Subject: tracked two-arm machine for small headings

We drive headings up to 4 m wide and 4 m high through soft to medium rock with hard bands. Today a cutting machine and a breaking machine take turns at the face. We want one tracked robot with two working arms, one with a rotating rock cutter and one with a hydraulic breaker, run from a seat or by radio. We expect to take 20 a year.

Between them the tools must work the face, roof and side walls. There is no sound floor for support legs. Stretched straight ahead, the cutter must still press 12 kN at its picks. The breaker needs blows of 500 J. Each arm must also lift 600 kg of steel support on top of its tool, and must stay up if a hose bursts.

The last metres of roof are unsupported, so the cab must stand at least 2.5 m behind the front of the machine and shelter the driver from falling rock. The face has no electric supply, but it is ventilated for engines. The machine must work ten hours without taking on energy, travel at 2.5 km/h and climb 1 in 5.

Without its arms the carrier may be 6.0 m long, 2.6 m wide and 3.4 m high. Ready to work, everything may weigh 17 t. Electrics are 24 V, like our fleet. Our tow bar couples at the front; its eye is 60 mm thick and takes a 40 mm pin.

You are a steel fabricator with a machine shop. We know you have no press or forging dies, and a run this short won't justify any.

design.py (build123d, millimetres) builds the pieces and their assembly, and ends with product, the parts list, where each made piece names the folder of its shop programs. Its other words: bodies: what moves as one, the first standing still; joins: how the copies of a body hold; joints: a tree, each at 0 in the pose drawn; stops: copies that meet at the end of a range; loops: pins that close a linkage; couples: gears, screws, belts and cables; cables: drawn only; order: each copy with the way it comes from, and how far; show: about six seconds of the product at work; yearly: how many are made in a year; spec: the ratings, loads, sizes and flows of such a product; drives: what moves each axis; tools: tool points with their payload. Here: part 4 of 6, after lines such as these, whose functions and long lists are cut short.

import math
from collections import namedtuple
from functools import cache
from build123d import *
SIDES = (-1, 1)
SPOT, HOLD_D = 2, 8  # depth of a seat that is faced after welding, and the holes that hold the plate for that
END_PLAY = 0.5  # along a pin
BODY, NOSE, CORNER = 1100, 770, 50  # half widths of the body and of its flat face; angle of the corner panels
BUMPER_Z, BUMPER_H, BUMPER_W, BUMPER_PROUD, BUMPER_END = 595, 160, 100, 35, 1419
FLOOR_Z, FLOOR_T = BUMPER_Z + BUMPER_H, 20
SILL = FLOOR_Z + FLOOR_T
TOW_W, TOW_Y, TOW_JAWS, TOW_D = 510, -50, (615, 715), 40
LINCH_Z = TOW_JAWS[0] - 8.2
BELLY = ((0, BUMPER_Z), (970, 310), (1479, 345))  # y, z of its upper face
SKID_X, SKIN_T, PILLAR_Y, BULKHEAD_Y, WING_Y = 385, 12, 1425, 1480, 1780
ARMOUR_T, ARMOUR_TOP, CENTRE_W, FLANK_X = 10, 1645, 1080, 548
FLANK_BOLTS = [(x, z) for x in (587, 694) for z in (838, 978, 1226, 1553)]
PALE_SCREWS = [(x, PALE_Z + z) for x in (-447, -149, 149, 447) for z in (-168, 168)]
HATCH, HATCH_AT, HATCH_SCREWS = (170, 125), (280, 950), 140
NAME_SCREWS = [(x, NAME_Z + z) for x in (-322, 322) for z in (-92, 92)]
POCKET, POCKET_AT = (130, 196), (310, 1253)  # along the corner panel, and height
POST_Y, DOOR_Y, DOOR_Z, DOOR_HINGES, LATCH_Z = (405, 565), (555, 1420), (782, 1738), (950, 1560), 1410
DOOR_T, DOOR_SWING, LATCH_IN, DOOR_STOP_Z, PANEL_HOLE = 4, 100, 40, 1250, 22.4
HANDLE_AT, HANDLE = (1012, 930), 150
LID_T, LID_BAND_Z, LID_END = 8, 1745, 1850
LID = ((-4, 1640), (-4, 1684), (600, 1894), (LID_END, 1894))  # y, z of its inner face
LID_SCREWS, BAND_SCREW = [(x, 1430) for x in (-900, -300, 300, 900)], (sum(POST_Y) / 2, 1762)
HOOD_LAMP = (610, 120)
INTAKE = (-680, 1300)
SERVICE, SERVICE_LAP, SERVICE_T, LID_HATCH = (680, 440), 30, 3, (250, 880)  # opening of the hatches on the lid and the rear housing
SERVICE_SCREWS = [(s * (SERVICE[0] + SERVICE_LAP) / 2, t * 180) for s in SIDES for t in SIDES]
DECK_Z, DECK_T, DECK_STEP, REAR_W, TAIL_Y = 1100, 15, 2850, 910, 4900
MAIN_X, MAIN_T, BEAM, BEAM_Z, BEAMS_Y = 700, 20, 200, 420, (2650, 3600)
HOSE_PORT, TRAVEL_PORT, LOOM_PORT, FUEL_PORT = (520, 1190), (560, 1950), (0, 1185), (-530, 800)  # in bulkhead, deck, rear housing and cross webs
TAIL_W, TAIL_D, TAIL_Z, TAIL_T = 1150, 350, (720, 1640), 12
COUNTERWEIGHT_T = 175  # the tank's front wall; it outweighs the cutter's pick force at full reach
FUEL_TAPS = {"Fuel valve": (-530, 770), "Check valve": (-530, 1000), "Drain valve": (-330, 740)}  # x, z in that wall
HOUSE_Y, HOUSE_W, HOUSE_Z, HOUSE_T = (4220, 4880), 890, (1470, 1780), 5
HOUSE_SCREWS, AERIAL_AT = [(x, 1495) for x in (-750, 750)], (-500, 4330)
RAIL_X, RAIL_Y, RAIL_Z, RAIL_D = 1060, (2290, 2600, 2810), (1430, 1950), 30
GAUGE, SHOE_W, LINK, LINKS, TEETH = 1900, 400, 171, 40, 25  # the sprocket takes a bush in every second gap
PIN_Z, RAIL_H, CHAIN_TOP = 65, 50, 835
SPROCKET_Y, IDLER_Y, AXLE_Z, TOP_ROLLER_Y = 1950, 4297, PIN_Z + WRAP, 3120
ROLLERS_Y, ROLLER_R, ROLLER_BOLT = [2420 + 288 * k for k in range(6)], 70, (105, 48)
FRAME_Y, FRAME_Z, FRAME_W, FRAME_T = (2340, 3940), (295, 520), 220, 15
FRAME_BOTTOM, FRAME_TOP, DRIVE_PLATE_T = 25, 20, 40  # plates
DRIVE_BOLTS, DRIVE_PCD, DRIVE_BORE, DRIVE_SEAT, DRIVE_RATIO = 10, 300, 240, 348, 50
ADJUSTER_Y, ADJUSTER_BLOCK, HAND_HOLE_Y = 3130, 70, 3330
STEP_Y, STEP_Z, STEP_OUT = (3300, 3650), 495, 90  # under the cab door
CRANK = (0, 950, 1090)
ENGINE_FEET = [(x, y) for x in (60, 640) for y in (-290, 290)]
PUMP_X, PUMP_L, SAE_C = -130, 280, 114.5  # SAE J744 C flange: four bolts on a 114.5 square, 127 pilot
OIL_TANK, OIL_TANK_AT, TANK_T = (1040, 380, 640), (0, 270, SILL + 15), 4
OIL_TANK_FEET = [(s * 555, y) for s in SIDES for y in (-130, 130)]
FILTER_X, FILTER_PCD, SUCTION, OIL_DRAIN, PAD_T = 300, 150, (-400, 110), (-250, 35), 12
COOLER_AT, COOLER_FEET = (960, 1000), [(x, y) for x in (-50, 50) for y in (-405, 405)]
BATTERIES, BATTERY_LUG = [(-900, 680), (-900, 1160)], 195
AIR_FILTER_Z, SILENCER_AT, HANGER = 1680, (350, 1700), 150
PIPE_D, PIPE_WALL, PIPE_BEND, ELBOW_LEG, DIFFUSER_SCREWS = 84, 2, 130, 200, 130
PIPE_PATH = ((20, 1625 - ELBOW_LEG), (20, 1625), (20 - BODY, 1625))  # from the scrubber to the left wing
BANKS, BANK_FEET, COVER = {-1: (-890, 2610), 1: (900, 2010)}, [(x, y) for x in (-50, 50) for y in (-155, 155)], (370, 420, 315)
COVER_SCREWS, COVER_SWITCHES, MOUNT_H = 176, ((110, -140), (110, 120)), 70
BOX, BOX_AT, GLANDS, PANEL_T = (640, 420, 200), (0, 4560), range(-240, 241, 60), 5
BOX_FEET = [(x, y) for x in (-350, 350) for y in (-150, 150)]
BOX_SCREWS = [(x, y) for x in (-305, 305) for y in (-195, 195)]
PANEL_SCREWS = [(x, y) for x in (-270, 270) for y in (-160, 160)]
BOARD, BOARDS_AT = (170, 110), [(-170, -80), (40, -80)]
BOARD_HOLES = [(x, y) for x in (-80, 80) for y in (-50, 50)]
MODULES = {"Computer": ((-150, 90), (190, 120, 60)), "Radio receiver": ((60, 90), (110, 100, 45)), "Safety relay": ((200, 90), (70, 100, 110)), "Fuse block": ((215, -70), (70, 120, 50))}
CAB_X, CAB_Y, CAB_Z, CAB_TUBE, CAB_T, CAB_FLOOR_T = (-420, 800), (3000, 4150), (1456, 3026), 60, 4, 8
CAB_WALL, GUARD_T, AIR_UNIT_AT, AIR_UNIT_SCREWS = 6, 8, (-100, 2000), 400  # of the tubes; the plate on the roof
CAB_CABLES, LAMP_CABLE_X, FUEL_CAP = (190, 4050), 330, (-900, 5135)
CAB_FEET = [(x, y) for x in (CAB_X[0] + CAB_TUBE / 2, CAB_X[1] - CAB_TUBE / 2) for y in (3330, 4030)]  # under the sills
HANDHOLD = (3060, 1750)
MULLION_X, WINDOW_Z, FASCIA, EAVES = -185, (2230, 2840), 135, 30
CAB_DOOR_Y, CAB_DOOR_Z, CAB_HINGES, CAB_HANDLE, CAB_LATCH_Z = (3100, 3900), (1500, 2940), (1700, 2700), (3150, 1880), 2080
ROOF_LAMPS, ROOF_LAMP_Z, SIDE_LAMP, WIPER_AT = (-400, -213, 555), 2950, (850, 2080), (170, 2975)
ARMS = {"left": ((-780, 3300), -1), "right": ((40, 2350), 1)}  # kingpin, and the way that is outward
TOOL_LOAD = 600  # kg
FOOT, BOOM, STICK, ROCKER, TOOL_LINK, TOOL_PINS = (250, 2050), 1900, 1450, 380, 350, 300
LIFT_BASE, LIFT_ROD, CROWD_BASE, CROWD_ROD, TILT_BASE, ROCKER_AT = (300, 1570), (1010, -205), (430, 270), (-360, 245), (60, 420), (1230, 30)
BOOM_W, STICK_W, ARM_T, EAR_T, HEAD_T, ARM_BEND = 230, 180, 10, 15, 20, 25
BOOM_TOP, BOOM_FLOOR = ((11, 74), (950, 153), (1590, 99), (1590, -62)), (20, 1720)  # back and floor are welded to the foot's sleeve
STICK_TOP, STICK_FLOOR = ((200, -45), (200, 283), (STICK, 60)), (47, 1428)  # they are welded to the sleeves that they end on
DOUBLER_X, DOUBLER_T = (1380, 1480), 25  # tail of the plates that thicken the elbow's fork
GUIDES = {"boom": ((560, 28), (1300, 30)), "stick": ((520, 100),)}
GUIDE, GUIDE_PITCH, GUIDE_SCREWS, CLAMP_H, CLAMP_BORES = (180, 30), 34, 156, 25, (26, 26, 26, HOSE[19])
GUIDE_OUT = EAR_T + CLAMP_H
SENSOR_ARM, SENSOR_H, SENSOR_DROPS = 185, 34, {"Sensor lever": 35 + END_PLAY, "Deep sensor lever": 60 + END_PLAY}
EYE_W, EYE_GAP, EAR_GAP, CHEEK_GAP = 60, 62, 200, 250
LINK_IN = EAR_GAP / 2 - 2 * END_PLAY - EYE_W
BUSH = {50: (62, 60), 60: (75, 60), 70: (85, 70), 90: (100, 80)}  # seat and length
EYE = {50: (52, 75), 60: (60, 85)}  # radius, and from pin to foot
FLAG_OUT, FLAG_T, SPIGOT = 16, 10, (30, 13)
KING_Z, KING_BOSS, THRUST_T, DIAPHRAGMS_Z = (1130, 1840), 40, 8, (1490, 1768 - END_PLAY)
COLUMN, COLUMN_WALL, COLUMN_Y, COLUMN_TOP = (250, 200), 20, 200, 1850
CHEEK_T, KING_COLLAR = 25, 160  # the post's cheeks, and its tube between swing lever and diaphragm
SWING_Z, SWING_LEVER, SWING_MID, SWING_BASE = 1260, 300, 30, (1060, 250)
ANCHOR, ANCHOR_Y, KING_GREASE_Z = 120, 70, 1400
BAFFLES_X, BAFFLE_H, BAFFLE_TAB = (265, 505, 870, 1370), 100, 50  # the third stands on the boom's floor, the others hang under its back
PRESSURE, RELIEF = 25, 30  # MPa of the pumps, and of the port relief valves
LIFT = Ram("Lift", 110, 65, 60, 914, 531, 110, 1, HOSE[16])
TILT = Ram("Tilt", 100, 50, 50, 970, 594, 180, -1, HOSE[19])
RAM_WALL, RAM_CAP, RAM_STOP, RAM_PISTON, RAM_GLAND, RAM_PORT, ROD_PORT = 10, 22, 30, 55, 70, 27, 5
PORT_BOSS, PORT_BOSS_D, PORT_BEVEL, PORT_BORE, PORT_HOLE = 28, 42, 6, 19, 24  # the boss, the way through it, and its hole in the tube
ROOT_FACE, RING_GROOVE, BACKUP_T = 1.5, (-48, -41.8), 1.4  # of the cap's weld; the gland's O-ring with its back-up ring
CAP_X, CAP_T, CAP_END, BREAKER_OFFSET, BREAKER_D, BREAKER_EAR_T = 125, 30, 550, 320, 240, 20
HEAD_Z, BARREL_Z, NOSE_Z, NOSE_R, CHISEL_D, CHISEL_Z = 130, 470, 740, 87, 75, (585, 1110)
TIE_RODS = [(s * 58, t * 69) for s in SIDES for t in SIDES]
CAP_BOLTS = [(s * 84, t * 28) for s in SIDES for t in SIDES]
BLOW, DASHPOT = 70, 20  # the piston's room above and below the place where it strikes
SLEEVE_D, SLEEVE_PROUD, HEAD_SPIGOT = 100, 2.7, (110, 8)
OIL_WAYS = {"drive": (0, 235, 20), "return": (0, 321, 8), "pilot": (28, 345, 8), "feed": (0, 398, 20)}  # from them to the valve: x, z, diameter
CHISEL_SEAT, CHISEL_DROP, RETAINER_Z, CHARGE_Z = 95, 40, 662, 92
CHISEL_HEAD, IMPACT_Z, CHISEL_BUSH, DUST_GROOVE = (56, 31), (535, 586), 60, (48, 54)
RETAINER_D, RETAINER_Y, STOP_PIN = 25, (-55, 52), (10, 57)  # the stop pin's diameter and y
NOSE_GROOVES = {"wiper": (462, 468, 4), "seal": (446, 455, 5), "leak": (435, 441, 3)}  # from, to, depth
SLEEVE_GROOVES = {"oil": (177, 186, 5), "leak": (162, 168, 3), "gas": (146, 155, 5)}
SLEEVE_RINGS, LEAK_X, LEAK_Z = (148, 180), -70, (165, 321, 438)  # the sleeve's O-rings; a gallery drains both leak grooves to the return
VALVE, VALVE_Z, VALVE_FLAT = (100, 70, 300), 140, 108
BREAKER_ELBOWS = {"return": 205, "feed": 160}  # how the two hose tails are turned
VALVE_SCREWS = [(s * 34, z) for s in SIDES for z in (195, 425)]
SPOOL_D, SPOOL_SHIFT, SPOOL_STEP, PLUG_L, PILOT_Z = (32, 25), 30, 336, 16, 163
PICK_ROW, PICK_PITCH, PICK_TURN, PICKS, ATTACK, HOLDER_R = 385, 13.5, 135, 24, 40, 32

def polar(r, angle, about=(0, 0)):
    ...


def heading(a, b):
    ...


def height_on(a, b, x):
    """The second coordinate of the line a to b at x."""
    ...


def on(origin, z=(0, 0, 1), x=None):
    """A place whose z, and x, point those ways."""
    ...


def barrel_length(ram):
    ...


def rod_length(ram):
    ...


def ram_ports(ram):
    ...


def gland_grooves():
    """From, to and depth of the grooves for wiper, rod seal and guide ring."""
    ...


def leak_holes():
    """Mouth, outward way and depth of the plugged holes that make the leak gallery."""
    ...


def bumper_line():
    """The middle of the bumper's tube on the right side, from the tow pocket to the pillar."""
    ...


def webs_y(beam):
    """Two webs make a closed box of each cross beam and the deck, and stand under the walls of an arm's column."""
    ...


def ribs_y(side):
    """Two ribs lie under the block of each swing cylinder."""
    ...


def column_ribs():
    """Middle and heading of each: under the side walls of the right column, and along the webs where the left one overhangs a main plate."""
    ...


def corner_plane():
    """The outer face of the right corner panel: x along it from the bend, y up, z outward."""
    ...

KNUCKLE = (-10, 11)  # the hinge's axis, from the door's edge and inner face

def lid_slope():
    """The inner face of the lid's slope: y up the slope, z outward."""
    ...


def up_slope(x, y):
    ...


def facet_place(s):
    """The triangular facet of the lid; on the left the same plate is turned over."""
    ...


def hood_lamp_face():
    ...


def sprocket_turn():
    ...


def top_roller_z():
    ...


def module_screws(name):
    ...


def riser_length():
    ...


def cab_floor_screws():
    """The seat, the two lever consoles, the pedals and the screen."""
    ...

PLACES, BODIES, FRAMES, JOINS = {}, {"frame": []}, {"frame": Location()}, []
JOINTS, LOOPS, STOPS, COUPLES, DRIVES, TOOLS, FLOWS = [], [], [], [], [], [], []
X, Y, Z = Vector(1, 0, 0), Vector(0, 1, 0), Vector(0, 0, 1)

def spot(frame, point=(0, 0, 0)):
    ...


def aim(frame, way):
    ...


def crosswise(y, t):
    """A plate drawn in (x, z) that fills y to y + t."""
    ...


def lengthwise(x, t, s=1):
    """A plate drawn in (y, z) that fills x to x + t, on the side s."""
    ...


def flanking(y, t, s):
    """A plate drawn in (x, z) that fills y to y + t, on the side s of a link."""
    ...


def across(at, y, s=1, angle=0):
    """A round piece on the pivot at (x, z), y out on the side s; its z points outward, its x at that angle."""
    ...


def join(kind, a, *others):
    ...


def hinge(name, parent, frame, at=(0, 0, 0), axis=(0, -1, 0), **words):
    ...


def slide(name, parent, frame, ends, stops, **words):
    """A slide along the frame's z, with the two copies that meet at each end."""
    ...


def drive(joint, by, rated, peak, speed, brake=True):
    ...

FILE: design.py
class Group:
    """Copies that are put together in order, aside from the rest."""

    def __init__(self, name, body="frame", frame=Location()):
        self.name, self.body, self.frame, self.steps = name, body, frame, []

    def note(self, piece, place, body=None):
        PLACES.setdefault(piece, []).append(self.frame * place)
        BODIES.setdefault(body or self.body, []).append(name := f"{piece}-{len(PLACES[piece])}")
        return name

    def step(self, names, come, travel, **words):
        self.steps.append({"put": names, **({"from": aim(self.frame, come), "travel": travel} if self.steps and not words else words)})

    def put(self, piece, place=Location(), come=None, travel=300, body=None, **joins):
        """One copy; it comes along its own z if no way is given."""
        name = self.note(piece, place, body)
        self.step([name], aim(place, Z) if come is None else come, travel)
        for kind, others in joins.items():
            join(kind, name, *others)
        return name

    def path(self, *moves):
        """A way out of several straight moves."""
        return [[round(v * move.length, 3) for v in aim(self.frame, move)] for move in moves]

    def steer(self, piece, place, *moves):
        self.step([self.note(piece, place)], None, None, path=self.path(*moves))

    def unit(self, come, travel, *parts):
        """The parts of one bought unit: piece, place, and the body if it is another."""
        self.step(names := [self.note(*part) for part in parts], come, travel)
        return names

    def several(self, piece, places, travel=None, come=None):
        """Copies that all come the same way; screws travel their own length."""
        names = [self.note(piece, place) for place in places]
        self.step(names, aim(places[0], Z) if come is None else come, travel or int(piece.rpartition("x")[2]) + 2)
        return names

    def screws(self, piece, face, points, *then):
        """then: the moves that lead on out of a close place."""
        names = self.several(piece, [face * Pos(*point) for point in points])
        if then:
            self.steps[-1] = {"put": names, "path": self.path(Vector(aim(face, Z)) * self.steps[-1]["travel"], *then)}

    def seal(self, piece, place):
        """A ring that is stretched or kinked into its groove."""
        self.step([name := self.note(piece, place)], None, None, in_place="opened")
        return name

    def fit(self, group, come=Z, travel=600, **words):
        self.steps.append({"group": group.name, "steps": group.steps})
        self.steps.append({"put": ["@" + group.name], **(words or {"from": aim(self.frame, come), "travel": travel})})

    def pin(self, d, span, place, body, *then, nipple=True, piece=None):
        """A pin with its welded flag, pushed in along z, and the flag's bolt."""
        group = Group(f"pin {len(PLACES.get('Bolt M10x25', ())) + 1}", body, self.frame * place)
        shaft = group.put(piece or f"Pin {d}x{span}")
        group.put(f"Flag {d}", weld=[shaft], travel=30)
        if nipple:
            group.put("Grease nipple", Pos(0, 0, SPIGOT[1]), travel=20)
        self.fit(group, path=group.path(Z * (span + (10 if then else 45)), *then))
        self.put("Bolt M10x25", place * Pos(d / 2 + FLAG_OUT, 0, FLAG_T), travel=30, body=body)
        return shaft

    def sensor(self, place, lever, case_body, lever_body):
        """On the end of a pin; its lever, along x, is screwed to the link that turns on that pin."""
        self.unit(aim(place, Z), 70, ("Angle sensor", place, case_body), (lever, place, lever_body))
        self.put("Cap screw M8x12", place * Pos(SENSOR_ARM, 0, 4 - SENSOR_DROPS[lever]), travel=15, body=lever_body)

    def bosses(self, d, length, at, y, plates, angle=0, lugs=()):
        """One in each of a pair of plates, with its outer face at y; a long one also lies in a lug further in."""
        for k, s in enumerate(SIDES):
            self.put(f"Boss {d}x{length}", across(at, y, s, angle), travel=length + 10, weld=[plates[k], *lugs[k:k + 1]])

    def switch(self, piece, place, t):
        """Through a hole in a sheet, with its ring nut behind."""
        self.put(piece, place, travel=60)
        self.put("Panel nut", place * on((0, 0, -t), (0, 0, -1)), travel=45)

    def hatch(self, place):
        self.put("Service hatch", place)
        self.screws("Cap screw M8x12", place * Pos(0, 0, SERVICE_T), SERVICE_SCREWS)

    def plates(self, piece, y, t, *others):
        return [self.put(piece, flanking(y, t, s), Y * s, weld=others) for s in SIDES]

    def bushes(self, d, at, y, *seats):
        for s, seat in zip(SIDES, seats * 2):
            self.put(f"Bush {d}", across(at, y, s), travel=BUSH[d][1] + 10, press=[seat])


def cylinder(machine, side, ram, base, tip, axis, worked, on_body, to_body, *moves):
    """A cylinder between two pins, with its joints. It drives the hinge `worked`. moves: its way out."""
    name, foot, length, way = f"{side} {ram.name.lower()}", EYE[ram.pin][1], math.dist(base, tip), Vector(tip) - Vector(base)
    frame = FRAMES[f"{name} barrel"] = Plane(base, x_dir=Vector(axis).cross(way), z_dir=way).location
    tube, out, end = foot + RAM_CAP, length - ram.closed, foot + RAM_CAP + barrel_length(ram)
    case = Group(f"{name} cylinder", f"{name} barrel", frame)
    eye_at = lambda z, s: on((0, EYE_W / 2, z), (0, -1, 0), (0, 0, s))
    shell = case.put(f"{ram.name} barrel", Pos(0, 0, tube))
    cap = case.put(f"Cylinder cap {ram.bore}", Pos(0, 0, tube), -Z, 50, weld=[shell])
    lug = case.put(f"Eye {ram.pin}", eye_at(0, 1), -Z, 50, weld=[cap])
    ports = [on((ram.bore / 2 + RAM_WALL, 0, tube + z), (1, 0, 0), (0, 0, -1)) for z in ram_ports(ram)]
    join("weld", shell, *case.several("Port boss", ports, 10))
    case.put(f"Bush {ram.pin}", on((0, EYE_W / 2, 0), (0, 1, 0)), travel=70, press=[lug])
    inner, start = Group(f"{name} rod", f"{name} rod", frame), length - foot - rod_length(ram)
    bar = inner.put(f"{ram.name} rod", Pos(0, 0, start))
    lug = inner.put(f"Eye {ram.pin}", eye_at(length, -1), Z, 50, weld=[bar])
    inner.put(f"Bush {ram.pin}", on((0, EYE_W / 2, length), (0, 1, 0)), travel=70, press=[lug])
    head = Group(f"{name} gland", case.body, frame * Pos(0, 0, end))
    size = f"{ram.bore}x{ram.rod}" if ram == TILT else ram.bore  # it has the crowd cylinder's bore, and a thinner rod
    guide = head.put(f"Gland {size}")
    for seal_name, groove in zip(("Wiper", "Rod seal", "Guide ring"), gland_grooves()):
        head.seal(f"{seal_name} {ram.rod}", Pos(0, 0, groove[0] + 0.1))
    head.seal(f"Backup ring {ram.bore}", Pos(0, 0, RING_GROOVE[1] - BACKUP_T))
    head.seal(f"O-ring {ram.bore}", Pos(0, 0, (sum(RING_GROOVE) - BACKUP_T) / 2))
    inner.fit(head, -Z, round(end - start + 30))
    plunger = Group(f"{name} piston", inner.body, frame * Pos(0, 0, start - 5))
    piston = plunger.put(f"Piston {size}")
    packing = plunger.seal(f"Piston seal {ram.bore}", Pos(0, 0, 12.1))
    inner.fit(plunger, -Z, 60)  # on anaerobic sealant, which locks the thread and closes it to the oil
    case.fit(inner, Z, round(end - start + 15))
    for fitting, port in zip(("Holding valve", "Port banjo"), ports):
        case.put(fitting, port * Pos(0, 0, PORT_BOSS), travel=20)
    hinge(case.body, on_body, frame, axis=Y)
    ends = [piston, cap], [piston, guide]
    slide(inner.body, case.body, frame * Pos(0, 0, end), (-out, ram.stroke - out), ends, after=worked["after"])
    STOPS.extend({"joint": worked["name"], "at": at, "between": pair} for at, pair in zip(worked["range"], ends[::ram.sense]))
    worked["holds_by"] = [shell, packing]  # what holds it is the oil that this seal and the holding valve shut in
    area = math.pi / 4 * (ram.bore**2 - ram.rod**2 * (ram != LIFT))  # only the boom is raised by pushing; the others are rated on the rod's side
    drive(inner.body, [shell, piston], int(round(area * PRESSURE, -3)), int(round(area * RELIEF, -3)), ram.speed)
    LOOPS.append({"between": [inner.body, to_body], "at": spot(frame, (0, 0, length)), "axis": aim(frame, Y)})
    machine.fit(case, path=[*case.path(*moves), [0, 0, 2000]] if moves else case.path(X * 600))


def chassis(machine):
    """The welded frame: hood base, bumper, deck, track frames, pedestals, tail tank and rear housing."""
    put = machine.put
    floor = put("Hood floor", Pos(0, 0, FLOOR_Z))
    pocket = put("Tow pocket", Pos(0, 0, BUMPER_Z), -Z, weld=[floor])
    for z in TOW_JAWS:
        put("Tow jaw", Pos(0, 0, z), -Y, weld=[pocket])
    tubes = {}
    for s in SIDES:
        line, tubes[s] = [Vector(s * x, y, BUMPER_Z + BUMPER_H / 2) for x, y in bumper_line()], [pocket]
        for piece, a, b in zip(("Bumper front", "Bumper corner", "Bumper side"), line, line[1:]):
            tubes[s].append(put(piece, on(a, tuple(b - a), tuple((b - a).cross(Z) * s)), -Z, weld=[floor, tubes[s][-1]]))
        put("Bumper cap", on(line[-1], (0, 1, 0), (s, 0, 0)), -Z, weld=[tubes[s][-1]])
    wall = put("Bulkhead", come=Y, weld=[floor])
    ribs = [put("Floor rib", lengthwise(SKID_X - MAIN_T / 2, MAIN_T, s), -Z, weld=[floor, wall]) for s in SIDES]
    for z in TOW_JAWS[::-1]:
        put("Tow beam", Pos(0, 0, z), Y, weld=[pocket, *ribs])
    belly = put("Belly plate", come=-Z, weld=[*ribs, wall])
    sides, slope = [], heading(*BELLY[:2])
    for s in SIDES:
        put("Skid bar", Pos(s * SKID_X, *BELLY[0]) * Rot(slope, 0, 0) * on((0, 50, -SKIN_T - 10), (0, 1, 0)), -Z, weld=[belly])
        sides.append(put("Hood side" if s > 0 else "Left hood side", lengthwise(BODY - SKIN_T, SKIN_T, s), X * s, weld=[wall, belly, tubes[s][3]]))
        put("Door stop", on((0, 0, DOOR_STOP_Z - s * SKIN_T / 2), (0, 0, s), (s, 0, 0)), X * -s, 100, weld=sides[-1:])
        along = Vector(s * polar(1, CORNER)[0], polar(1, CORNER)[1], 0)
        put("Corner skirt", on((s * NOSE, 0, 0), tuple(along.cross(Z)), tuple(along)) * Pos(0, 0, -SKIN_T * (s > 0)), -Z, weld=[tubes[s][2]])
    put("Front frame", crosswise(ARMOUR_T, MAIN_T), Z, weld=[floor])
    posts = [put("Corner post", Pos(s * (BODY - LID_T - 40), sum(POST_Y) / 2, SILL) * Rot(0, 0, 90 - s * 90), Z, weld=[floor]) for s in SIDES]
    mains = [put("Main plate", lengthwise(MAIN_X, MAIN_T, s), Y, weld=[wall]) for s in SIDES]
    beams = [put("Cross beam", on((0, y, BEAM_Z), (1, 0, 0)), -Z, weld=mains) for y in BEAMS_Y]
    webs = [put("Cross web", crosswise(y, EAR_T), Z, 700, weld=[beam, *mains]) for at, beam in zip(BEAMS_Y, beams) for y in webs_y(at)]
    stand = lambda at, angle: Pos(*at, DECK_Z - DECK_T) * Rot(0, 0, angle) * crosswise(-COLUMN_WALL / 2, COLUMN_WALL)
    right, left = column_ribs()
    webs += [put("Column rib", stand(*rib), Z, weld=webs[:2]) for rib in right]
    webs += [put("Column rib", stand(*rib), Z, weld=[mains[0], web]) for rib, web in zip(left, webs[2:4] * 2)]
    keels = [put("Keel plate", lengthwise(SKID_X - EAR_T / 2, EAR_T, s), Z, 800, weld=[wall, webs[0], beams[0]]) for s in SIDES]
    webs += [put(piece, crosswise(y, EAR_T), Z, weld=mains + keels * (side == "right")) for side, piece in zip(ARMS, ("Deck rib", "Long deck rib")) for y in ribs_y(side)]
    deck = put("Deck", Pos(0, 0, DECK_Z - DECK_T), Z, 900, weld=[wall, *mains, *keels, *webs, *sides])
    for s in SIDES:
        frame = Group(f"track frame {s}", frame=Pos(s * GAUGE / 2, 0, 0))
        bottom = frame.put("Track bottom", Pos(0, 0, FRAME_Z[0] - FRAME_BOTTOM))
        plates = {k: frame.put("Track side", lengthwise(FRAME_W / 2 - FRAME_T, FRAME_T, k), Z, weld=[bottom]) for k in SIDES}
        frame.put("Adjuster stop", crosswise(ADJUSTER_Y - ADJUSTER_BLOCK / 2 - 25, 25), Z, weld=[bottom, *plates.values()])
        top = frame.put("Track top", Pos(0, 0, FRAME_Z[1]), weld=plates.values())
        end = frame.put("Track end", crosswise(FRAME_Y[0] - 20, 20), -Y, weld=[bottom, top, *plates.values()])
        inside = lengthwise(FRAME_W / 2, DRIVE_PLATE_T, -s)
        mount = frame.put("Drive plate", inside, X * -s, weld=[plates[-s], end])
        strap = frame.put("Drive strap", inside, X * -s, weld=[plates[-s], mount])
        if s > 0:
            frame.put("Track step", Pos(FRAME_W / 2, 0, STEP_Z), X, weld=[plates[s]])
        machine.fit(frame, X * s)
        join("weld", plates[-s], *beams)
        join("weld", strap, beams[0])
    for (x, y), s in ARMS.values():
        pedestal = Group(f"pedestal {s}", frame=Pos(x, y, 0))
        middle = COLUMN_Y + COLUMN[1] / 2
        column = pedestal.put("Column", Pos(0, middle, DECK_Z))
        pedestal.put("Column cap", Pos(0, middle, COLUMN_TOP), weld=[column])
        gusset = pedestal.put("Column gusset", Pos(0, COLUMN_Y + COLUMN[1], DECK_Z) * lengthwise(-EAR_T / 2, EAR_T), Y, weld=[column])
        bosses = []
        for piece, z, plate, t in (("King foot", KING_Z[0] + KING_BOSS, "King lug", 25), ("King boss", KING_Z[1], "King fork", KING_BOSS)):
            lug = pedestal.put(plate, Pos(0, 0, z - (KING_BOSS + t) / 2), -Y, weld=[column])
            bosses.append(pedestal.put(piece, Pos(0, 0, z) * Rot(0, 0, 90), travel=80, weld=[lug]))
        machine.fit(pedestal)
        join("weld", deck, column, gusset, bosses[0])
        anchor = Group(f"anchor {s}", frame=Pos(x - s * SWING_BASE[0], y - SWING_BASE[1], 0))
        block = anchor.put("Anchor block", Pos(0, ANCHOR_Y + ANCHOR / 2, DECK_Z))
        for z in (SWING_Z - EYE_GAP / 2 - 25, SWING_Z + EYE_GAP / 2):
            anchor.put("Anchor lug", Pos(0, 0, z) * Rot(0, 0, 90), -Y, weld=[block])
        machine.fit(anchor)
        join("weld", deck, block)
    for at in CAB_FEET:
        riser = put("Cab riser", Pos(*at, DECK_Z), weld=[deck])
        put("Riser cap", Pos(*at, DECK_Z + riser_length()), weld=[riser])
    walls = [put("House side", lengthwise(HOUSE_W - HOUSE_T, HOUSE_T, s), Z, 500, weld=[deck]) for s in SIDES]
    front = put("House front", crosswise(HOUSE_Y[0], HOUSE_T), Z, 500, weld=[deck, *walls])
    join("weld", front, *machine.several("Weld nut", [on((x, HOUSE_Y[0] + HOUSE_T, z), (0, 1, 0)) for x, z in HOUSE_SCREWS], 20))
    put("House back", crosswise(HOUSE_Y[1] - HOUSE_T - 12, HOUSE_T), Z, 700, weld=[deck, *walls])
    tank = Group("tail tank")
    shell = tank.put("Tail shell")
    front = tank.put("Tail front", crosswise(TAIL_Y, COUNTERWEIGHT_T), -Y, weld=[shell])
    for s in SIDES:
        tank.put("Tail end", lengthwise(TAIL_W - TAIL_T, TAIL_T, s), X * s, weld=[shell, front])
    tank.put("Fuel cap", Pos(*FUEL_CAP, TAIL_Z[1]), weld=[shell])
    machine.fit(tank, Y)
    join("weld", front, deck, *mains)
    put("Handrail", Pos(RAIL_X, 0, 0), weld=[deck])
    for piece, (x, z) in FUEL_TAPS.items():
        machine.steer(piece, on((x, TAIL_Y, z), (0, -1, 0)), Y * -110, Z * -1000)
    for s in SIDES:
        machine.seal("Bulkhead trim", crosswise(BULKHEAD_Y, SKIN_T) * Pos(s * HOSE_PORT[0], HOSE_PORT[1]))
        machine.seal("Deck trim", Pos(s * TRAVEL_PORT[0], TRAVEL_PORT[1], DECK_Z - DECK_T))
    for y in (y for at in BEAMS_Y for y in webs_y(at)):
        machine.seal("Deck trim", crosswise(y, EAR_T) * Pos(*FUEL_PORT))
    machine.seal("House trim", crosswise(HOUSE_Y[0], HOUSE_T) * Pos(*LOOM_PORT))
    machine.seal("Frame grommet", crosswise(ARMOUR_T, MAIN_T) * Pos(*HATCH_AT))
    return posts, sides


def door(group, name, piece, place, wall, frame, hinges, latch, handle):
    """A door with its handle and latch, welded to two hinges on the wall. The latch's cam goes behind the frame."""
    leaf = Group(name, name)
    sheet = leaf.put(piece, place)
    leaf.put("Door handle", handle, travel=50, weld=[sheet])
    body, lever = leaf.unit(aim(latch, Z), 30, ("Latch body", latch), ("Latch handle", latch, f"{name} latch"))
    leaf.put("Panel nut", latch * on((0, 0, -DOOR_T), (0, 0, -1)), travel=25)
    cam = leaf.put("Latch cam", latch, aim(latch, -Z), 10, f"{name} latch")
    leaf.put("Cap screw M6x10", latch * on((0, 0, -20.2), (0, 0, -1)), travel=12, body=f"{name} latch")
    group.fit(leaf, path=group.path(Vector(aim(latch, X)) * -30, Vector(aim(latch, Z)) * 100))
    for at in hinges:
        fixed, moving = group.unit(aim(at, Z), 50, ("Frame leaf", at), ("Door leaf", at, name))
        join("weld", fixed, wall)
        join("weld", moving, sheet)
    hinge(name, "frame", hinges[0], (KNUCKLE[0], 0, KNUCKLE[1]), range=[0, DOOR_SWING], holds_by=[cam, frame], after={f"{name} latch": 90})
    STOPS.append({"joint": name, "at": DOOR_SWING, "between": [moving, fixed]})
    hinge(f"{name} latch", name, latch, axis=Z, holds_by=[lever, body])
    return sheet


def track(machine, side, s):
    """Drive, sprocket, rollers, idler and chain of one side."""
    here = Group(f"{side} track", frame=Pos(s * GAUGE / 2, 0, 0))
    here.steps = machine.steps
    axle = lambda y, z: on((0, y, z), (1, 0, 0), (0, 1, 0))
    outward = on((0, SPROCKET_Y, AXLE_Z), (s, 0, 0), (0, 1, 0))
    wheel, joint = outward * Rot(0, 0, s * sprocket_turn()), f"{side} track"
    case, rotor, hub = here.unit(X * s, 400, ("Drive case", outward), ("Drive rotor", outward, f"{side} travel motor"), ("Drive hub", wheel, joint))
    circle = [polar(DRIVE_PCD / 2, 360 * k / DRIVE_BOLTS) for k in range(DRIVE_BOLTS)]
    here.screws("Bolt M16x60", outward * on((0, 0, SPOT - FRAME_W / 2 - DRIVE_PLATE_T), (0, 0, -1)), circle, X * -s * 190, Z * -700)
    here.body = joint
    sprocket = here.put("Sprocket", wheel, travel=260)
    here.screws("Cap screw M16x50", wheel * Pos(0, 0, 5), circle)
    here.body = "frame"
    hinge(joint, "frame", here.frame, (0, SPROCKET_Y, AXLE_Z), X)
    hinge(f"{side} travel motor", "frame", here.frame, (0, SPROCKET_Y, AXLE_Z), X)
    COUPLES.append({"follows": f"{side} travel motor", "drive": joint, "ratio": -DRIVE_RATIO, "between": [rotor, hub], "unit": True})
    drive(joint, [case, rotor], 14000, 17000, 140)  # at the pump's and the relief's pressure, less 11% of losses
    base = on((0, ADJUSTER_Y, AXLE_Z), (0, 1, 0), (s, 0, 0))
    idler = here.unit(Y, 1400, ("Track adjuster", base), ("Recoil spring", base), ("Idler yoke", axle(IDLER_Y, AXLE_Z)), ("Idler", axle(IDLER_Y, AXLE_Z), f"{side} idler"))[-1]
    hinge(f"{side} idler", "frame", here.frame, (0, IDLER_Y, AXLE_Z), X)
    here.screws("Bolt M20x45", on((s * FRAME_W / 2, ADJUSTER_Y, AXLE_Z), (s, 0, 0)), [(0, -50), (0, 50)])
    cover = on((s * FRAME_W / 2, HAND_HOLE_Y, AXLE_Z), (s, 0, 0))
    here.put("Hand cover", cover)
    here.screws("Bolt M10x20", cover * Pos(0, 0, 6), [(-85, 0), (85, 0)])
    for k, y in enumerate(ROLLERS_Y, 1):
        place = axle(y, PIN_Z + RAIL_H + ROLLER_R)
        here.unit(-Z, 90, ("Roller axle", place), ("Roller", place, f"{side} roller {k}"))
        hinge(f"{side} roller {k}", "frame", here.frame * place, axis=Z)
    here.several("Cap screw M16x45", [on((k * ROLLER_BOLT[0], y + k * ROLLER_BOLT[1], FRAME_Z[0] - FRAME_BOTTOM - 25), (0, 0, -1)) for y in ROLLERS_Y for k in SIDES])
    place = axle(TOP_ROLLER_Y, top_roller_z())
    here.unit(X * s, 300, ("Top roller stand", place), ("Top roller", place, f"{side} top roller"))
    hinge(f"{side} top roller", "frame", here.frame * place, axis=Z)
    here.screws("Bolt M16x40", Pos(0, TOP_ROLLER_Y, FRAME_Z[1] + FRAME_TOP + 20), [(0, -90), (0, 90)])
    chain = here.note("Chain", Plane.YZ.location)
    here.step([chain], None, None, in_place="wound")
    COUPLES.append({"follows": f"{side} idler", "drive": joint, "between": [idler, sprocket], "belt": chain})


def power_pack(machine):
    put, floor = machine.put, Pos(0, 0, SILL)
    tank = Group("oil tank", frame=Pos(*OIL_TANK_AT))
    front = tank.put("Oil tank front")
    back = tank.put("Oil tank back", come=Y + Z, weld=[front])
    for s in SIDES:
        tank.put("Oil tank end", Rot(0, 0, 90 - 90 * s), X * s, weld=[front, back])
    for piece, place in (("Return filter", Pos(FILTER_X, 0, OIL_TANK[2])), ("Suction strainer", on((SUCTION[0], OIL_TANK[1] / 2, SUCTION[1]), (0, 1, 0)))):
        tank.put("Tank pad", place, travel=20, weld=[back])
        tank.put(piece, place * Pos(0, 0, PAD_T), travel=400)
        tank.screws("Cap screw M8x20", place * Pos(0, 0, PAD_T + 10), [(s * FILTER_PCD / 2, 0) for s in SIDES])
    taps = {"Level sensor": Pos(0, 0, OIL_TANK[2]), "Drain valve": on((OIL_DRAIN[0], OIL_TANK[1] / 2, OIL_DRAIN[1]), (0, 1, 0))}
    for place in taps.values():
        tank.put("Sensor pad", place, travel=20, weld=[back])
    for piece, place in taps.items():
        tank.put(piece, place * Pos(0, 0, PAD_T))
    machine.fit(tank, travel=1200)
    machine.screws("Bolt M12x20", Pos(*OIL_TANK_AT[:2], SILL + TANK_T), OIL_TANK_FEET)
    machine.several("Rubber mount", [Pos(*CRANK[:2], SILL) * Pos(*at) for at in ENGINE_FEET], 20)
    unit = Group("engine and pumps", frame=Pos(*CRANK))
    unit.put("Engine")
    for k in range(2):
        place = on((PUMP_X - k * PUMP_L, 0, 0), (-1, 0, 0), (0, -1, 0))
        unit.put("Pump", place, travel=70)
        for t in SIDES:
            unit.screws("Bolt M12x40", place * Pos(0, 0, 18), [(s * SAE_C / 2, t * SAE_C / 2) for s in SIDES], Z * t * 400)
    machine.fit(unit, travel=1200)
    machine.several("Lock nut M16", [Pos(*CRANK[:2], SILL + MOUNT_H + 15) * Pos(*at) for at in ENGINE_FEET], 25)
    machine.steer("Cooler", floor * Pos(*COOLER_AT), Z * 1050, Y * -60, Z * 300)
    machine.screws("Bolt M12x25", floor * Pos(*COOLER_AT, 8), COOLER_FEET, X * 400)
    for at in BATTERIES:
        battery = put("Battery", floor * Pos(*at), travel=1200)
        machine.screws("Cap screw M8x25", floor * Pos(*at, 10), [(0, s * BATTERY_LUG) for s in SIDES])
    put("Terminal fuse", floor * Pos(*BATTERIES[1]) * Pos(50, 140, 190), travel=30, clamp=[battery])
    for piece, (x, z) in (("Air filter", (INTAKE[0], AIR_FILTER_Z)), ("Exhaust scrubber", SILENCER_AT)):
        machine.steer(piece, Pos(x, BULKHEAD_Y, z), Y * -145, Z * 400)
        machine.screws("Bolt M10x20", on((x, BULKHEAD_Y - 8, z), (0, -1, 0)), [(s * HANGER, 0) for s in SIDES], Z * 100, Y * -120, Z * 400)
    pipe = Group("exhaust pipe", frame=Pos(*PIPE_PATH[1], SILENCER_AT[1]))
    bend = pipe.put("Exhaust elbow", clamp=["Exhaust scrubber-1"])
    pipe.put("Tail pipe", on((-ELBOW_LEG, 0, 0), (-1, 0, 0)), travel=20, weld=[bend])
    machine.fit(pipe, Y, 80)
    outlet = on((-BODY, PIPE_PATH[2][1], SILENCER_AT[1]), (-1, 0, 0))
    put("Diffuser", outlet, travel=80)
    machine.screws("Bolt M10x20", outlet * Pos(0, 0, 6), [(s * DIFFUSER_SCREWS / 2, 0) for s in SIDES])


def valve_banks(machine):
    for s, at in BANKS.items():
        place = Pos(*at, DECK_Z) * Rot(0, 0, 90 - 90 * s)
        machine.put("Valve bank", place, X * s, 400)
        machine.screws("Bolt M12x30", place * Pos(0, 0, 15), BANK_FEET)
        cover = Group(f"valve cover {s}", frame=place)
        top = cover.put("Valve cover")
        cover.put("Valve cover end", lengthwise(COVER[0] / 2 - TANK_T, TANK_T), X, weld=[top])
        for piece, at in zip(("Isolator", "Stop button"), COVER_SWITCHES):
            cover.switch(piece, Pos(*at, COVER[2]), TANK_T)
        machine.fit(cover, X * s)
        machine.screws("Bolt M10x20", place * Pos(0, 0, COVER[2]), [(0, k * COVER_SCREWS / 2) for k in SIDES])


def controls(machine):
    box = Group("control box", frame=Pos(*BOX_AT, DECK_Z))
    box.put("Control box")
    board = Group("mounting panel", frame=box.frame * Pos(0, 0, 40))
    board.put("Mounting panel")
    for name, (at, _) in MODULES.items():
        board.put(name, Pos(*at, PANEL_T))
        board.screws("Cap screw M5x8", Pos(0, 0, PANEL_T + 3), module_screws(name))
    for at in BOARDS_AT:
        board.several("Board pillar", [Pos(*at, PANEL_T) * Pos(*hole) for hole in BOARD_HOLES], 10)
        board.put("Valve driver", Pos(*at, PANEL_T + 10))
        board.screws("Cap screw M3x6", Pos(*at, PANEL_T + 11.6), BOARD_HOLES)
    box.fit(board, travel=250)
    box.screws("Cap screw M6x12", Pos(0, 0, 40 + PANEL_T), PANEL_SCREWS)
    box.put("Control box lid", Pos(0, 0, 20 + BOX[2]))
    box.screws("Cap screw M6x12", Pos(0, 0, 23 + BOX[2]), BOX_SCREWS)
    machine.fit(box)
    machine.screws("Cap screw M8x35", box.frame * Pos(0, 0, 24), BOX_FEET)
    cover = Group("house cover")
    top = cover.put("House cover")
    for s in SIDES:
        cover.put("House cover end", lengthwise(HOUSE_W + 2, HOUSE_T, s), X * s, weld=[top])
    cover.put("Aerial", Pos(*AERIAL_AT, HOUSE_Z[1]), travel=40)
    cover.put("Lock nut M16", on((*AERIAL_AT, HOUSE_Z[1] - HOUSE_T), (0, 0, -1)), travel=30)
    machine.fit(cover, travel=330)
    machine.screws("Bolt M10x20", on((0, HOUSE_Y[0] - HOUSE_T, 0), (0, -1, 0)), HOUSE_SCREWS)
    machine.hatch(Pos(*BOX_AT, HOUSE_Z[1]))

def cab(machine):
    cab, h = Group("cab"), CAB_TUBE / 2
    floor = cab.put("Cab floor", Pos(0, 0, CAB_Z[0] - CAB_FLOOR_T))
    xs, ys = (CAB_X[0] + h, CAB_X[1] - h), (CAB_Y[0] + h, CAB_Y[1] - h)
    posts = [[cab.put("Cab post", Pos(x, y, CAB_Z[0]), weld=[floor]) for y in ys] for x in xs]
    for x, pair in zip(xs, posts):
        cab.put("Cab sill", on((x, ys[0] + h, CAB_Z[0] + h), (0, 1, 0)), Z, weld=[floor, *pair])
    low = [cab.put("Cab cross rail", on((xs[0] + h, y, CAB_Z[0] + h), (1, 0, 0)), Z, weld=[floor, posts[0][k], posts[1][k]]) for k, y in enumerate(ys)]
    mullion = cab.put("Cab mullion", Pos(MULLION_X, ys[0], CAB_Z[0] + CAB_TUBE), weld=low[:1])
    rails = [cab.put("Cab cross rail", on((xs[0] + h, y, CAB_Z[1] - h), (1, 0, 0)), Z, weld=[posts[0][k], posts[1][k]]) for k, y in enumerate(ys)]
    join("weld", mullion, rails[0])
    rails += [cab.put("Cab side rail", on((x, ys[0] + h, CAB_Z[1] - h), (0, 1, 0)), Z, weld=posts[k]) for k, x in enumerate(xs)]
    rails.append(cab.put("Cab cross rail", on((xs[0] + h, sum(ys) / 2, CAB_Z[1] - h), (1, 0, 0)), Z, weld=rails[2:]))
    left = cab.put("Cab side", lengthwise(CAB_X[0] - CAB_T, CAB_T), -X, weld=posts[0])
    right = cab.put("Cab doorway", lengthwise(CAB_X[1], CAB_T), X, weld=posts[1])
    front = cab.put("Cab front", crosswise(CAB_Y[0] - CAB_T, CAB_T), -Y, weld=[posts[0][0], posts[1][0], mullion])
    back = cab.put("Cab back", crosswise(CAB_Y[1], CAB_T), Y, weld=[posts[0][1], posts[1][1]])
    cab.put("Roof guard", Pos(0, 0, CAB_Z[1] + 4), weld=[cab.put("Cab roof", weld=rails)])
    cab.put("Door handle", on((CAB_X[1] + CAB_T, *HANDHOLD), (1, 0, 0), (0, 0, 1)), travel=50, weld=[right])
    vent, ears = on((AIR_UNIT_AT[0], CAB_Y[1] + CAB_T, AIR_UNIT_AT[1]), (0, 1, 0)), [(s * AIR_UNIT_SCREWS / 2, 0) for s in SIDES]
    cab.put("Lamp tab", crosswise(CAB_Y[0] + 2, 6), X, weld=[right])
    cab.put("Air unit", vent, travel=50)
    cab.screws("Bolt M10x25", vent * Pos(0, 0, 4), ears)
    for at in ears:
        cab.steer("Lock nut M10", vent * on((*at, -CAB_T), (0, 0, -1)), Y * (sum(CAB_DOOR_Y) / 2 - CAB_Y[1]), X * 1400)
    cab.seal("Floor grommet", Pos(*CAB_CABLES, CAB_Z[0] - CAB_FLOOR_T))
    place = on((LAMP_CABLE_X, CAB_Y[0], ROOF_LAMP_Z - 10), (0, 1, 0))
    cab.steer("Cable gland", place, Y * 60, Z * -300, Y * 440, X * 900)
    cab.steer("Panel nut", place * on((0, 0, -CAB_T), (0, 0, -1)), Y * -12, Z * -150)
    seat, pairs = cab_floor_screws()
    for piece, screws in (("Lever console", pairs[0]), ("Monitor", pairs[3]), ("Pedals", pairs[2]), ("Seat", seat), ("Lever console", pairs[1])):
        x, y = (sum(v) / len(v) for v in zip(*screws))
        cab.steer(piece, Pos(x, y, CAB_Z[0]), Z * 90, Y * (sum(CAB_DOOR_Y) / 2 - y), X * 1400)
        cab.screws("Cap screw M8x16", Pos(0, 0, CAB_Z[0] + 8), screws, Z * 200, X * (2 if piece == "Seat" else 100), Y * (3480 - y), X * 1500)
        if piece == "Lever console":
            cab.put("Stop button", Pos(x, y + 60, CAB_Z[0] + 560), travel=60)
    outside = CAB_X[1] + CAB_T
    join("glue", right, cab.seal("Door seal", lengthwise(CAB_X[1], CAB_T)))
    sheet = door(cab, "cab door", "Cab door", lengthwise(outside, DOOR_T), right, right, [on((outside, CAB_DOOR_Y[1], z), (1, 0, 0), (0, -1, 0)) for z in CAB_HINGES],
                 on((outside + DOOR_T, CAB_DOOR_Y[0] + 20 + LATCH_IN, CAB_LATCH_Z), (1, 0, 0), (0, -1, 0)), on((outside + DOOR_T, *CAB_HANDLE), (1, 0, 0), (0, 0, 1)))
    for piece in ("Windscreen", "Quarter glass"):
        cab.put(piece, crosswise(CAB_Y[0] - CAB_T - 6, 6), -Y, glue=[front])
    cab.put("Rear glass", crosswise(CAB_Y[1] + CAB_T, 6), Y, glue=[back])
    cab.put("Side glass", lengthwise(CAB_X[0] - CAB_T - 6, 6), -X, glue=[left])
    cab.put("Side glass", lengthwise(outside + DOOR_T, 6), X, body="cab door", glue=[sheet])
    fascia = CAB_Y[0] - EAVES - 7
    for at, t in (*(((x, fascia, ROOF_LAMP_Z), 4) for x in ROOF_LAMPS), ((SIDE_LAMP[0], CAB_Y[0] + 2, SIDE_LAMP[1]), 6), ((WIPER_AT[0], fascia, WIPER_AT[1]), 4)):
        place = on(at, (0, -1, 0))
        if at[::2] == WIPER_AT:
            cab.put("Wiper", place)
        else:
            cab.unit(-Y, 100, ("Round lamp", place), ("Round lens", place * Pos(0, 0, 62)))
        cab.steer("Lock nut M10", place * on((0, 0, -t), (0, 0, -1)), Y * 16, *((Z * -30, Y * -14, Z * -150) if t == 4 else (X * 100,)))
    machine.several("Cab mount", [Pos(*at, CAB_Z[0] - CAB_FLOOR_T - MOUNT_H) for at in CAB_FEET], 20)
    machine.fit(cab, travel=1800)
    machine.several("Nut M20", [Pos(*at, CAB_Z[0] + CAB_TUBE) for at in CAB_FEET], 32)


def hood(machine, posts, pillars):
    """Doors, armour, plates, lid and lamps, and the tow pin."""
    put, face = machine.put, on((0, ARMOUR_T - SKIN_T, 0), (0, -1, 0))
    for side, s, piece, post, pillar in zip(ARMS, SIDES, ("Left armour", "Right armour"), posts, pillars):
        inner, outer = s * (BODY - LID_T), s * (BODY - LID_T + DOOR_T)
        door(machine, f"{side} door", "Hood door", lengthwise(BODY - LID_T, DOOR_T, s), post, pillar, [on((inner, DOOR_Y[0], z), (s, 0, 0)) for z in DOOR_HINGES],
             on((outer, DOOR_Y[1] - LATCH_IN, LATCH_Z), (s, 0, 0)), on((outer, *HANDLE_AT), (s, 0, 0), (0, 0, 1)))
        armour, (x, y, z), (u, v, _) = Group(piece.lower()), spot(corner_plane().location, (*POCKET_AT, -ARMOUR_T)), corner_plane().z_dir
        armour.put("Grab pocket", on((s * x, y, z), (s * u, v, 0), (-v, s * u, 0)), Y, weld=[armour.put(piece)])
        machine.fit(armour, -Y)
        machine.screws("Bolt M16x30", on((0, 0, 0), (0, -1, 0)), [(s * x, z) for x, z in FLANK_BOLTS])
    put("Centre plate", face * Pos(0, 0, -SKIN_T))
    for piece, screw, points in (("Pale plate", "Bolt M12x30", PALE_SCREWS), ("Nameplate", "Cap screw M8x16", NAME_SCREWS)):
        put(piece, face)
        machine.screws(screw, face * Pos(0, 0, 3), points)
    put("Socket hatch", face * Pos(*HATCH_AT))
    machine.screws("Cap screw M8x12", face * Pos(*HATCH_AT, 4), [(s * HATCH_SCREWS / 2, 45) for s in SIDES])
    lid = Group("lid")
    top = lid.put("Lid")
    for s in SIDES:
        band = lid.put("Lid band", lengthwise(BODY - LID_T, LID_T, s), X * s, weld=[top])
        lid.put("Lid facet", facet_place(s), Vector(s, -1, 2), weld=[top, band])
        place = lid_slope().location * Pos(*up_slope(s * HOOD_LAMP[0], HOOD_LAMP[1]), LID_T)
        lid.unit(aim(place, Z), 50, ("Hood lamp", place), ("Hood lens", place * hood_lamp_face()))
        lid.put("Lock nut M16", place * on((0, 0, -LID_T), (0, 0, -1)), travel=25)
    machine.fit(lid)
    machine.screws("Bolt M12x20", Pos(0, 0, LID[-1][1] + LID_T), LID_SCREWS)
    machine.hatch(Pos(*LID_HATCH, LID[-1][1] + LID_T))
    for s in SIDES:
        put("Bolt M10x20", on((s * BODY, *BAND_SCREW), (s, 0, 0)), travel=22)
    put("Pre-cleaner", Pos(*INTAKE, LID[-1][1] + LID_T), clamp=["Air filter-1"])
    tow = put("Tow pin", Pos(0, TOW_Y, TOW_JAWS[1] + 25), travel=210, body="tow pin")
    put("Linch pin", on((0, TOW_Y, LINCH_Z), (1, 0, 0)), travel=60, body="tow pin", clamp=[tow])
    hinge("tow pin", "frame", Pos(0, TOW_Y, TOW_JAWS[1]), axis=Z, slack=True)


def post(body, frame, s):
    post, low, high = Group(body, body, frame), KING_Z[0] + KING_BOSS + THRUST_T, KING_Z[1] - KING_BOSS - 1
    tube = post.put("King tube", Pos(0, 0, (low + high) / 2))
    for k in (1, -1):
        turn = Rot(0, 0, -s * SWING_MID)
        lever = post.put("Swing lever", turn * Pos(0, 0, SWING_Z + k * (EYE_GAP + EAR_T) / 2 - EAR_T / 2), -Z, weld=[tube])
        post.put("Boss 50x25", turn * on((SWING_LEVER, 0, SWING_Z + k * (EYE_GAP / 2 + 25)), (0, 0, k)), travel=35, weld=[lever])
    shelves = [post.put("Diaphragm", Pos(0, 0, z), travel=400, weld=[tube]) for z in DIAPHRAGMS_Z]
    lugs = post.plates("Post lug", EYE_GAP / 2, EAR_T, tube, shelves[0])
    cheeks = post.plates("Cheek", CHEEK_GAP / 2, CHEEK_T, *shelves)
    post.bosses(70, 25, FOOT, 150, cheeks, -90)
    post.bosses(60, 119, LIFT_BASE, 150, cheeks, 90, lugs)
    post.put("Grease nipple", on((KING_COLLAR / 2, 0, KING_GREASE_Z), (1, 0, 0)), travel=20)
    for z, k in ((low, -1), (high, 1)):
        post.put("Bush 90", on((0, 0, z), (0, 0, k)), travel=90, press=[tube])
    return post


def guide_places(name, width):
    return [on((x, s * width / 2, z), (0, s, 0), (0, 0, 1)) for x, z in GUIDES[name.lower()] for s in SIDES]


def box_link(link, name, floor_z, width, hanging=(), standing=()):
    """Back and sides make a trough, in which the baffles are welded; the floor closes it."""
    back = link.put(f"{name} back")
    sides = link.plates(f"{name} side", width / 2 - ARM_T, ARM_T, back)
    for place in hanging:
        link.put("Boom baffle", place, -Z, weld=[back, *sides])
    tabs = [link.put("Floor baffle", place, -Z, weld=sides) for place in standing]
    floor = link.put(f"{name} floor", Pos(0, 0, floor_z - ARM_T), -Z, weld=[back, *sides, *tabs])
    for place, side in zip(guide_places(name, width), sides * 2):
        link.put("Hose guide", place, weld=[side])
    return floor, back, sides


def hose_clamps(link, name, width):
    for place in guide_places(name, width):
        top = place * Pos(0, 0, GUIDE_OUT + CLAMP_H)
        for seat in (place * Pos(0, 0, EAR_T), top * Rot(180, 0, 0)):
            link.put("Clamp half", seat, aim(place, Z), 30)
        link.screws("Bolt M8x60", top, [(s * GUIDE_SCREWS / 2, 0) for s in SIDES])


def boom(body, frame):
    boom = Group(body, body, frame)
    floor_z, baffles = BOOM_TOP[-1][1], []
    for slope, places in ((BOOM_TOP[:2], BAFFLES_X[:2]), (BOOM_TOP[1:3], BAFFLES_X[3:])):
        u, v = polar(1, heading(*slope))
        baffles += [on((x, 0, height_on(*slope, x)), (u, 0, v), (0, 1, 0)) * Pos(0, -ARM_T - BAFFLE_H, -EAR_T / 2) for x in places]
    floor, back, sides = box_link(boom, "Boom", floor_z, BOOM_W, baffles, [on((BAFFLES_X[2] - EAR_T / 2, 0, floor_z), (1, 0, 0))])
    foot = boom.put("Foot sleeve", across((0, 0), 0), weld=[*sides, back, floor])
    doublers = [boom.put("Boom doubler", flanking(BOOM_W / 2, DOUBLER_T, s), Y * s, weld=[side]) for s, side in zip(SIDES, sides)]
    boom.bosses(70, 50, (BOOM, 0), 150, doublers, 180, sides)
    chin = boom.put("Boom chin", come=-Z, weld=sides)
    boom.bosses(60, 94, LIFT_ROD, 125, sides, 90, [boom.put("Belly lug", flanking(EYE_GAP / 2, EAR_T, s), -Z, weld=[floor, chin]) for s in SIDES])
    boom.bosses(60, 25, CROWD_BASE, 56, [boom.put("Boom lug", flanking(EYE_GAP / 2, EAR_T, s), Z, weld=[back]) for s in SIDES], -90)
    boom.bushes(70, (0, 0), CHEEK_GAP / 2 - END_PLAY, foot)
    hose_clamps(boom, "Boom", BOOM_W)
    return boom


def stick(body, frame):
    stick = Group(body, body, frame)
    floor, back, sides = box_link(stick, "Stick", STICK_TOP[0][1], STICK_W)
    heads = [stick.put("Stick head", flanking(STICK_W / 2 - ARM_T - HEAD_T, HEAD_T, k), Z, weld=[side, back]) for k, side in zip(SIDES, sides)]
    stick.bosses(60, 59, CROWD_ROD, STICK_W / 2, heads, 90)
    stick.bosses(50, 59, TILT_BASE, STICK_W / 2, heads, 180)
    sleeves = [(d, at, stick.put(piece, across(at, 0), weld=sides + plates))
               for piece, d, at, plates in (("Elbow sleeve", 70, (0, 0), [floor]), ("Stick sleeve", 50, ROCKER_AT, []), ("Stick sleeve", 50, (STICK, 0), [floor, back]))]
    for d, at, seat in sleeves:
        stick.bushes(d, at, EAR_GAP / 2 - END_PLAY, seat)
    hose_clamps(stick, "Stick", STICK_W)
    return stick


def tool_link(body, frame):
    link = Group(body, body, frame)
    web = link.put("Link web", Pos(0, 0, -HEAD_T / 2))
    tube = link.put("Link tube", across((TOOL_LINK, 0), 0), X)
    bars = link.plates("Link bar", LINK_IN, EYE_W, web, tube)
    for x in (0, TOOL_LINK):
        link.bushes(50, (x, 0), LINK_IN + EYE_W, *bars)
    return link


def bracket(tool, plate, piece, link_pin, t):
    """Two ears on the tool's plate, with the bosses of both pins."""
    ears = tool.plates(piece, EAR_GAP / 2, t, plate)
    for at in ((0, 0), link_pin):
        tool.bosses(50, 25, at, CHEEK_GAP / 2, ears)
    return ears


def breaker(body, frame):
    tool, axis = Group("breaker", body, frame), on((CAP_X + CAP_T, 0, BREAKER_OFFSET), (1, 0, 0), (0, 0, 1))
    plate = tool.put("Cap plate", axis * Pos(0, 0, -CAP_T))
    bracket(tool, plate, "Breaker ear", (0, TOOL_PINS), BREAKER_EAR_T)
    tool.put("Hook", on((CAP_X, 12.5, CAP_END - 115), (0, -1, 0), (0, 0, 1)), -X, weld=[plate])
    cell, back = Group("power cell", body, frame * axis), on((0, 0, 0), (0, 0, -1))
    FRAMES["left head"] = cell.frame
    head = cell.put("Front head")
    collar = cell.put("Impact ring", Pos(0, 0, IMPACT_Z[0]), travel=220, press=[head])
    for z in (IMPACT_Z[1], NOSE_Z - CHISEL_BUSH):
        cell.put("Chisel bush", Pos(0, 0, z), travel=NOSE_Z + 10 - z, press=[head])
    cell.seal("Wiper 75", Pos(0, 0, NOSE_Z - CHISEL_BUSH + DUST_GROOVE[0] + 0.1))
    cell.put("Grease nipple", on((-NOSE_R, 0, RETAINER_Z), (-1, 0, 0)), travel=20)
    chisel = cell.put("Chisel", travel=170, body="chisel")
    retainer = cell.put("Retainer pin", on((CHISEL_D / 2, 0, RETAINER_Z), (0, 1, 0)), travel=170)
    cell.put("Stop pin", on((0, STOP_PIN[1], RETAINER_Z), (1, 0, 0)), travel=100, press=[head])
    liner = Group("breaker cylinder", body, cell.frame)
    shell = liner.put("Breaker cylinder")
    for at, way, _ in leak_holes():
        liner.put("Fill plug", on(at, way) * Pos(0, 0, -0.5), travel=15)
    for piece, groove in (("Rod seal 70", "seal"), ("Wiper 70", "wiper")):
        liner.seal(piece, Pos(0, 0, NOSE_GROOVES[groove][0] + 0.1))
    piston = liner.put("Breaker piston", Pos(0, 0, DASHPOT), come=-Z, travel=450, body="hammer")
    top = Group("seal sleeve", body, cell.frame)
    sleeve = top.put("Seal sleeve")
    for piece, groove, z in zip(("Gas seal 66", "Rod seal 66"), ("gas", "oil"), SLEEVE_RINGS):
        top.seal(piece, Pos(0, 0, SLEEVE_GROOVES[groove][0] + 0.1))
        top.seal(f"O-ring {SLEEVE_D}", Pos(0, 0, z + 2.25))
    liner.fit(top, -Z, 90)
    cell.fit(liner, -Z, 110)
    lid = Group("back head", body, cell.frame)
    lid.put("Back head")
    lid.seal("Head O-ring", Pos(0, 0, HEAD_Z - SLEEVE_PROUD / 2))
    cell.fit(lid, -Z, 30)
    cell.several("Tie rod", [back * Pos(*at, 24) for at in TIE_RODS], 540)
    cell.several("Nut M20", [back * Pos(*at) for at in TIE_RODS], 30)  # drawn up to 170 kN
    cell.put("Charge valve", on((BREAKER_D / 2, 0, CHARGE_Z), (1, 0, 0), (0, 0, 1)), travel=20)
    valve = Group("breaker valve", body, cell.frame * Pos(0, -VALVE_FLAT - VALVE[1] / 2, 0))
    housing = valve.put("Valve housing")
    spool = valve.put("Spool", come=-Z, travel=260, body="spool")
    plug = valve.put("Spool plug", Pos(0, 0, VALVE_Z) * back, travel=25)
    for x, z, d in OIL_WAYS.values():
        valve.seal(f"Port O-ring {d}", on((x, VALVE[1] / 2 - 1, z), (0, 1, 0)))
    for z, s in ((PILOT_Z, 1), (OIL_WAYS["pilot"][1], -1)):
        valve.put("Port elbow M16", on((VALVE[0] / 2, 0, z), (1, 0, 0), (0, 0, s)), travel=15)
    cell.fit(valve, -Y, 50)
    seat = on((0, -VALVE_FLAT - VALVE[1], 0), (0, -1, 0))
    cell.screws("Cap screw M12x90", seat, VALVE_SCREWS)
    for name, lean in BREAKER_ELBOWS.items():
        cell.put("Port elbow M22", seat * Pos(0, OIL_WAYS[name][1]) * Rot(0, 0, lean), travel=20)
    tool.fit(cell, X, 50)
    tool.screws("Bolt M20x55", axis * back * Pos(0, 0, CAP_T), CAP_BOLTS)
    slide("hammer", body, cell.frame, (-BLOW - DASHPOT, 0), ([piston, sleeve], [piston, shell]), holds_by="load")
    slide("chisel", body, cell.frame, (-CHISEL_DROP, 0), ([chisel, collar], [chisel, retainer]), holds_by="load", after={"hammer": -DASHPOT})
    slide("spool", body, valve.frame, (-SPOOL_SHIFT, 0), ([spool, plug], [spool, housing]), holds_by="load")
    mouth = {name: spot(valve.frame, (x, VALVE[1] / 2 - 5, z)) for name, (x, z, _) in OIL_WAYS.items()}
    for start, end, joint, opened, shut in (("feed", "drive", "spool", 0, -SPOOL_SHIFT), ("drive", "return", "spool", -SPOOL_SHIFT, 0),
                                            ("feed", "pilot", "hammer", -BLOW - DASHPOT, -DASHPOT), ("pilot", "return", "hammer", -DASHPOT, -BLOW - DASHPOT)):
        FLOWS.append({"of": "hydraulic oil", "bar": 140, "in": mouth[start], "out": mouth[end], "open": {joint: opened}, "shut": {joint: shut}})
    TOOLS.append({"on": head, "at": spot(cell.frame, (0, 0, 400)), "payload_kg": TOOL_LOAD})
    return tool


def picks(group, base, places):
    holders = [group.put("Pick holder", place, travel=25, weld=[base]) for place in places]
    for holder, place in zip(holders, places):  # each pick's clip grips the holder, and the pick turns in it
        group.put("Pick", place * Pos(0, 0, 4) * Rot(0, ATTACK, 0) * Pos(0, 0, math.sqrt(HOLDER_R**2 - 10**2)), travel=25, clamp=[holder])
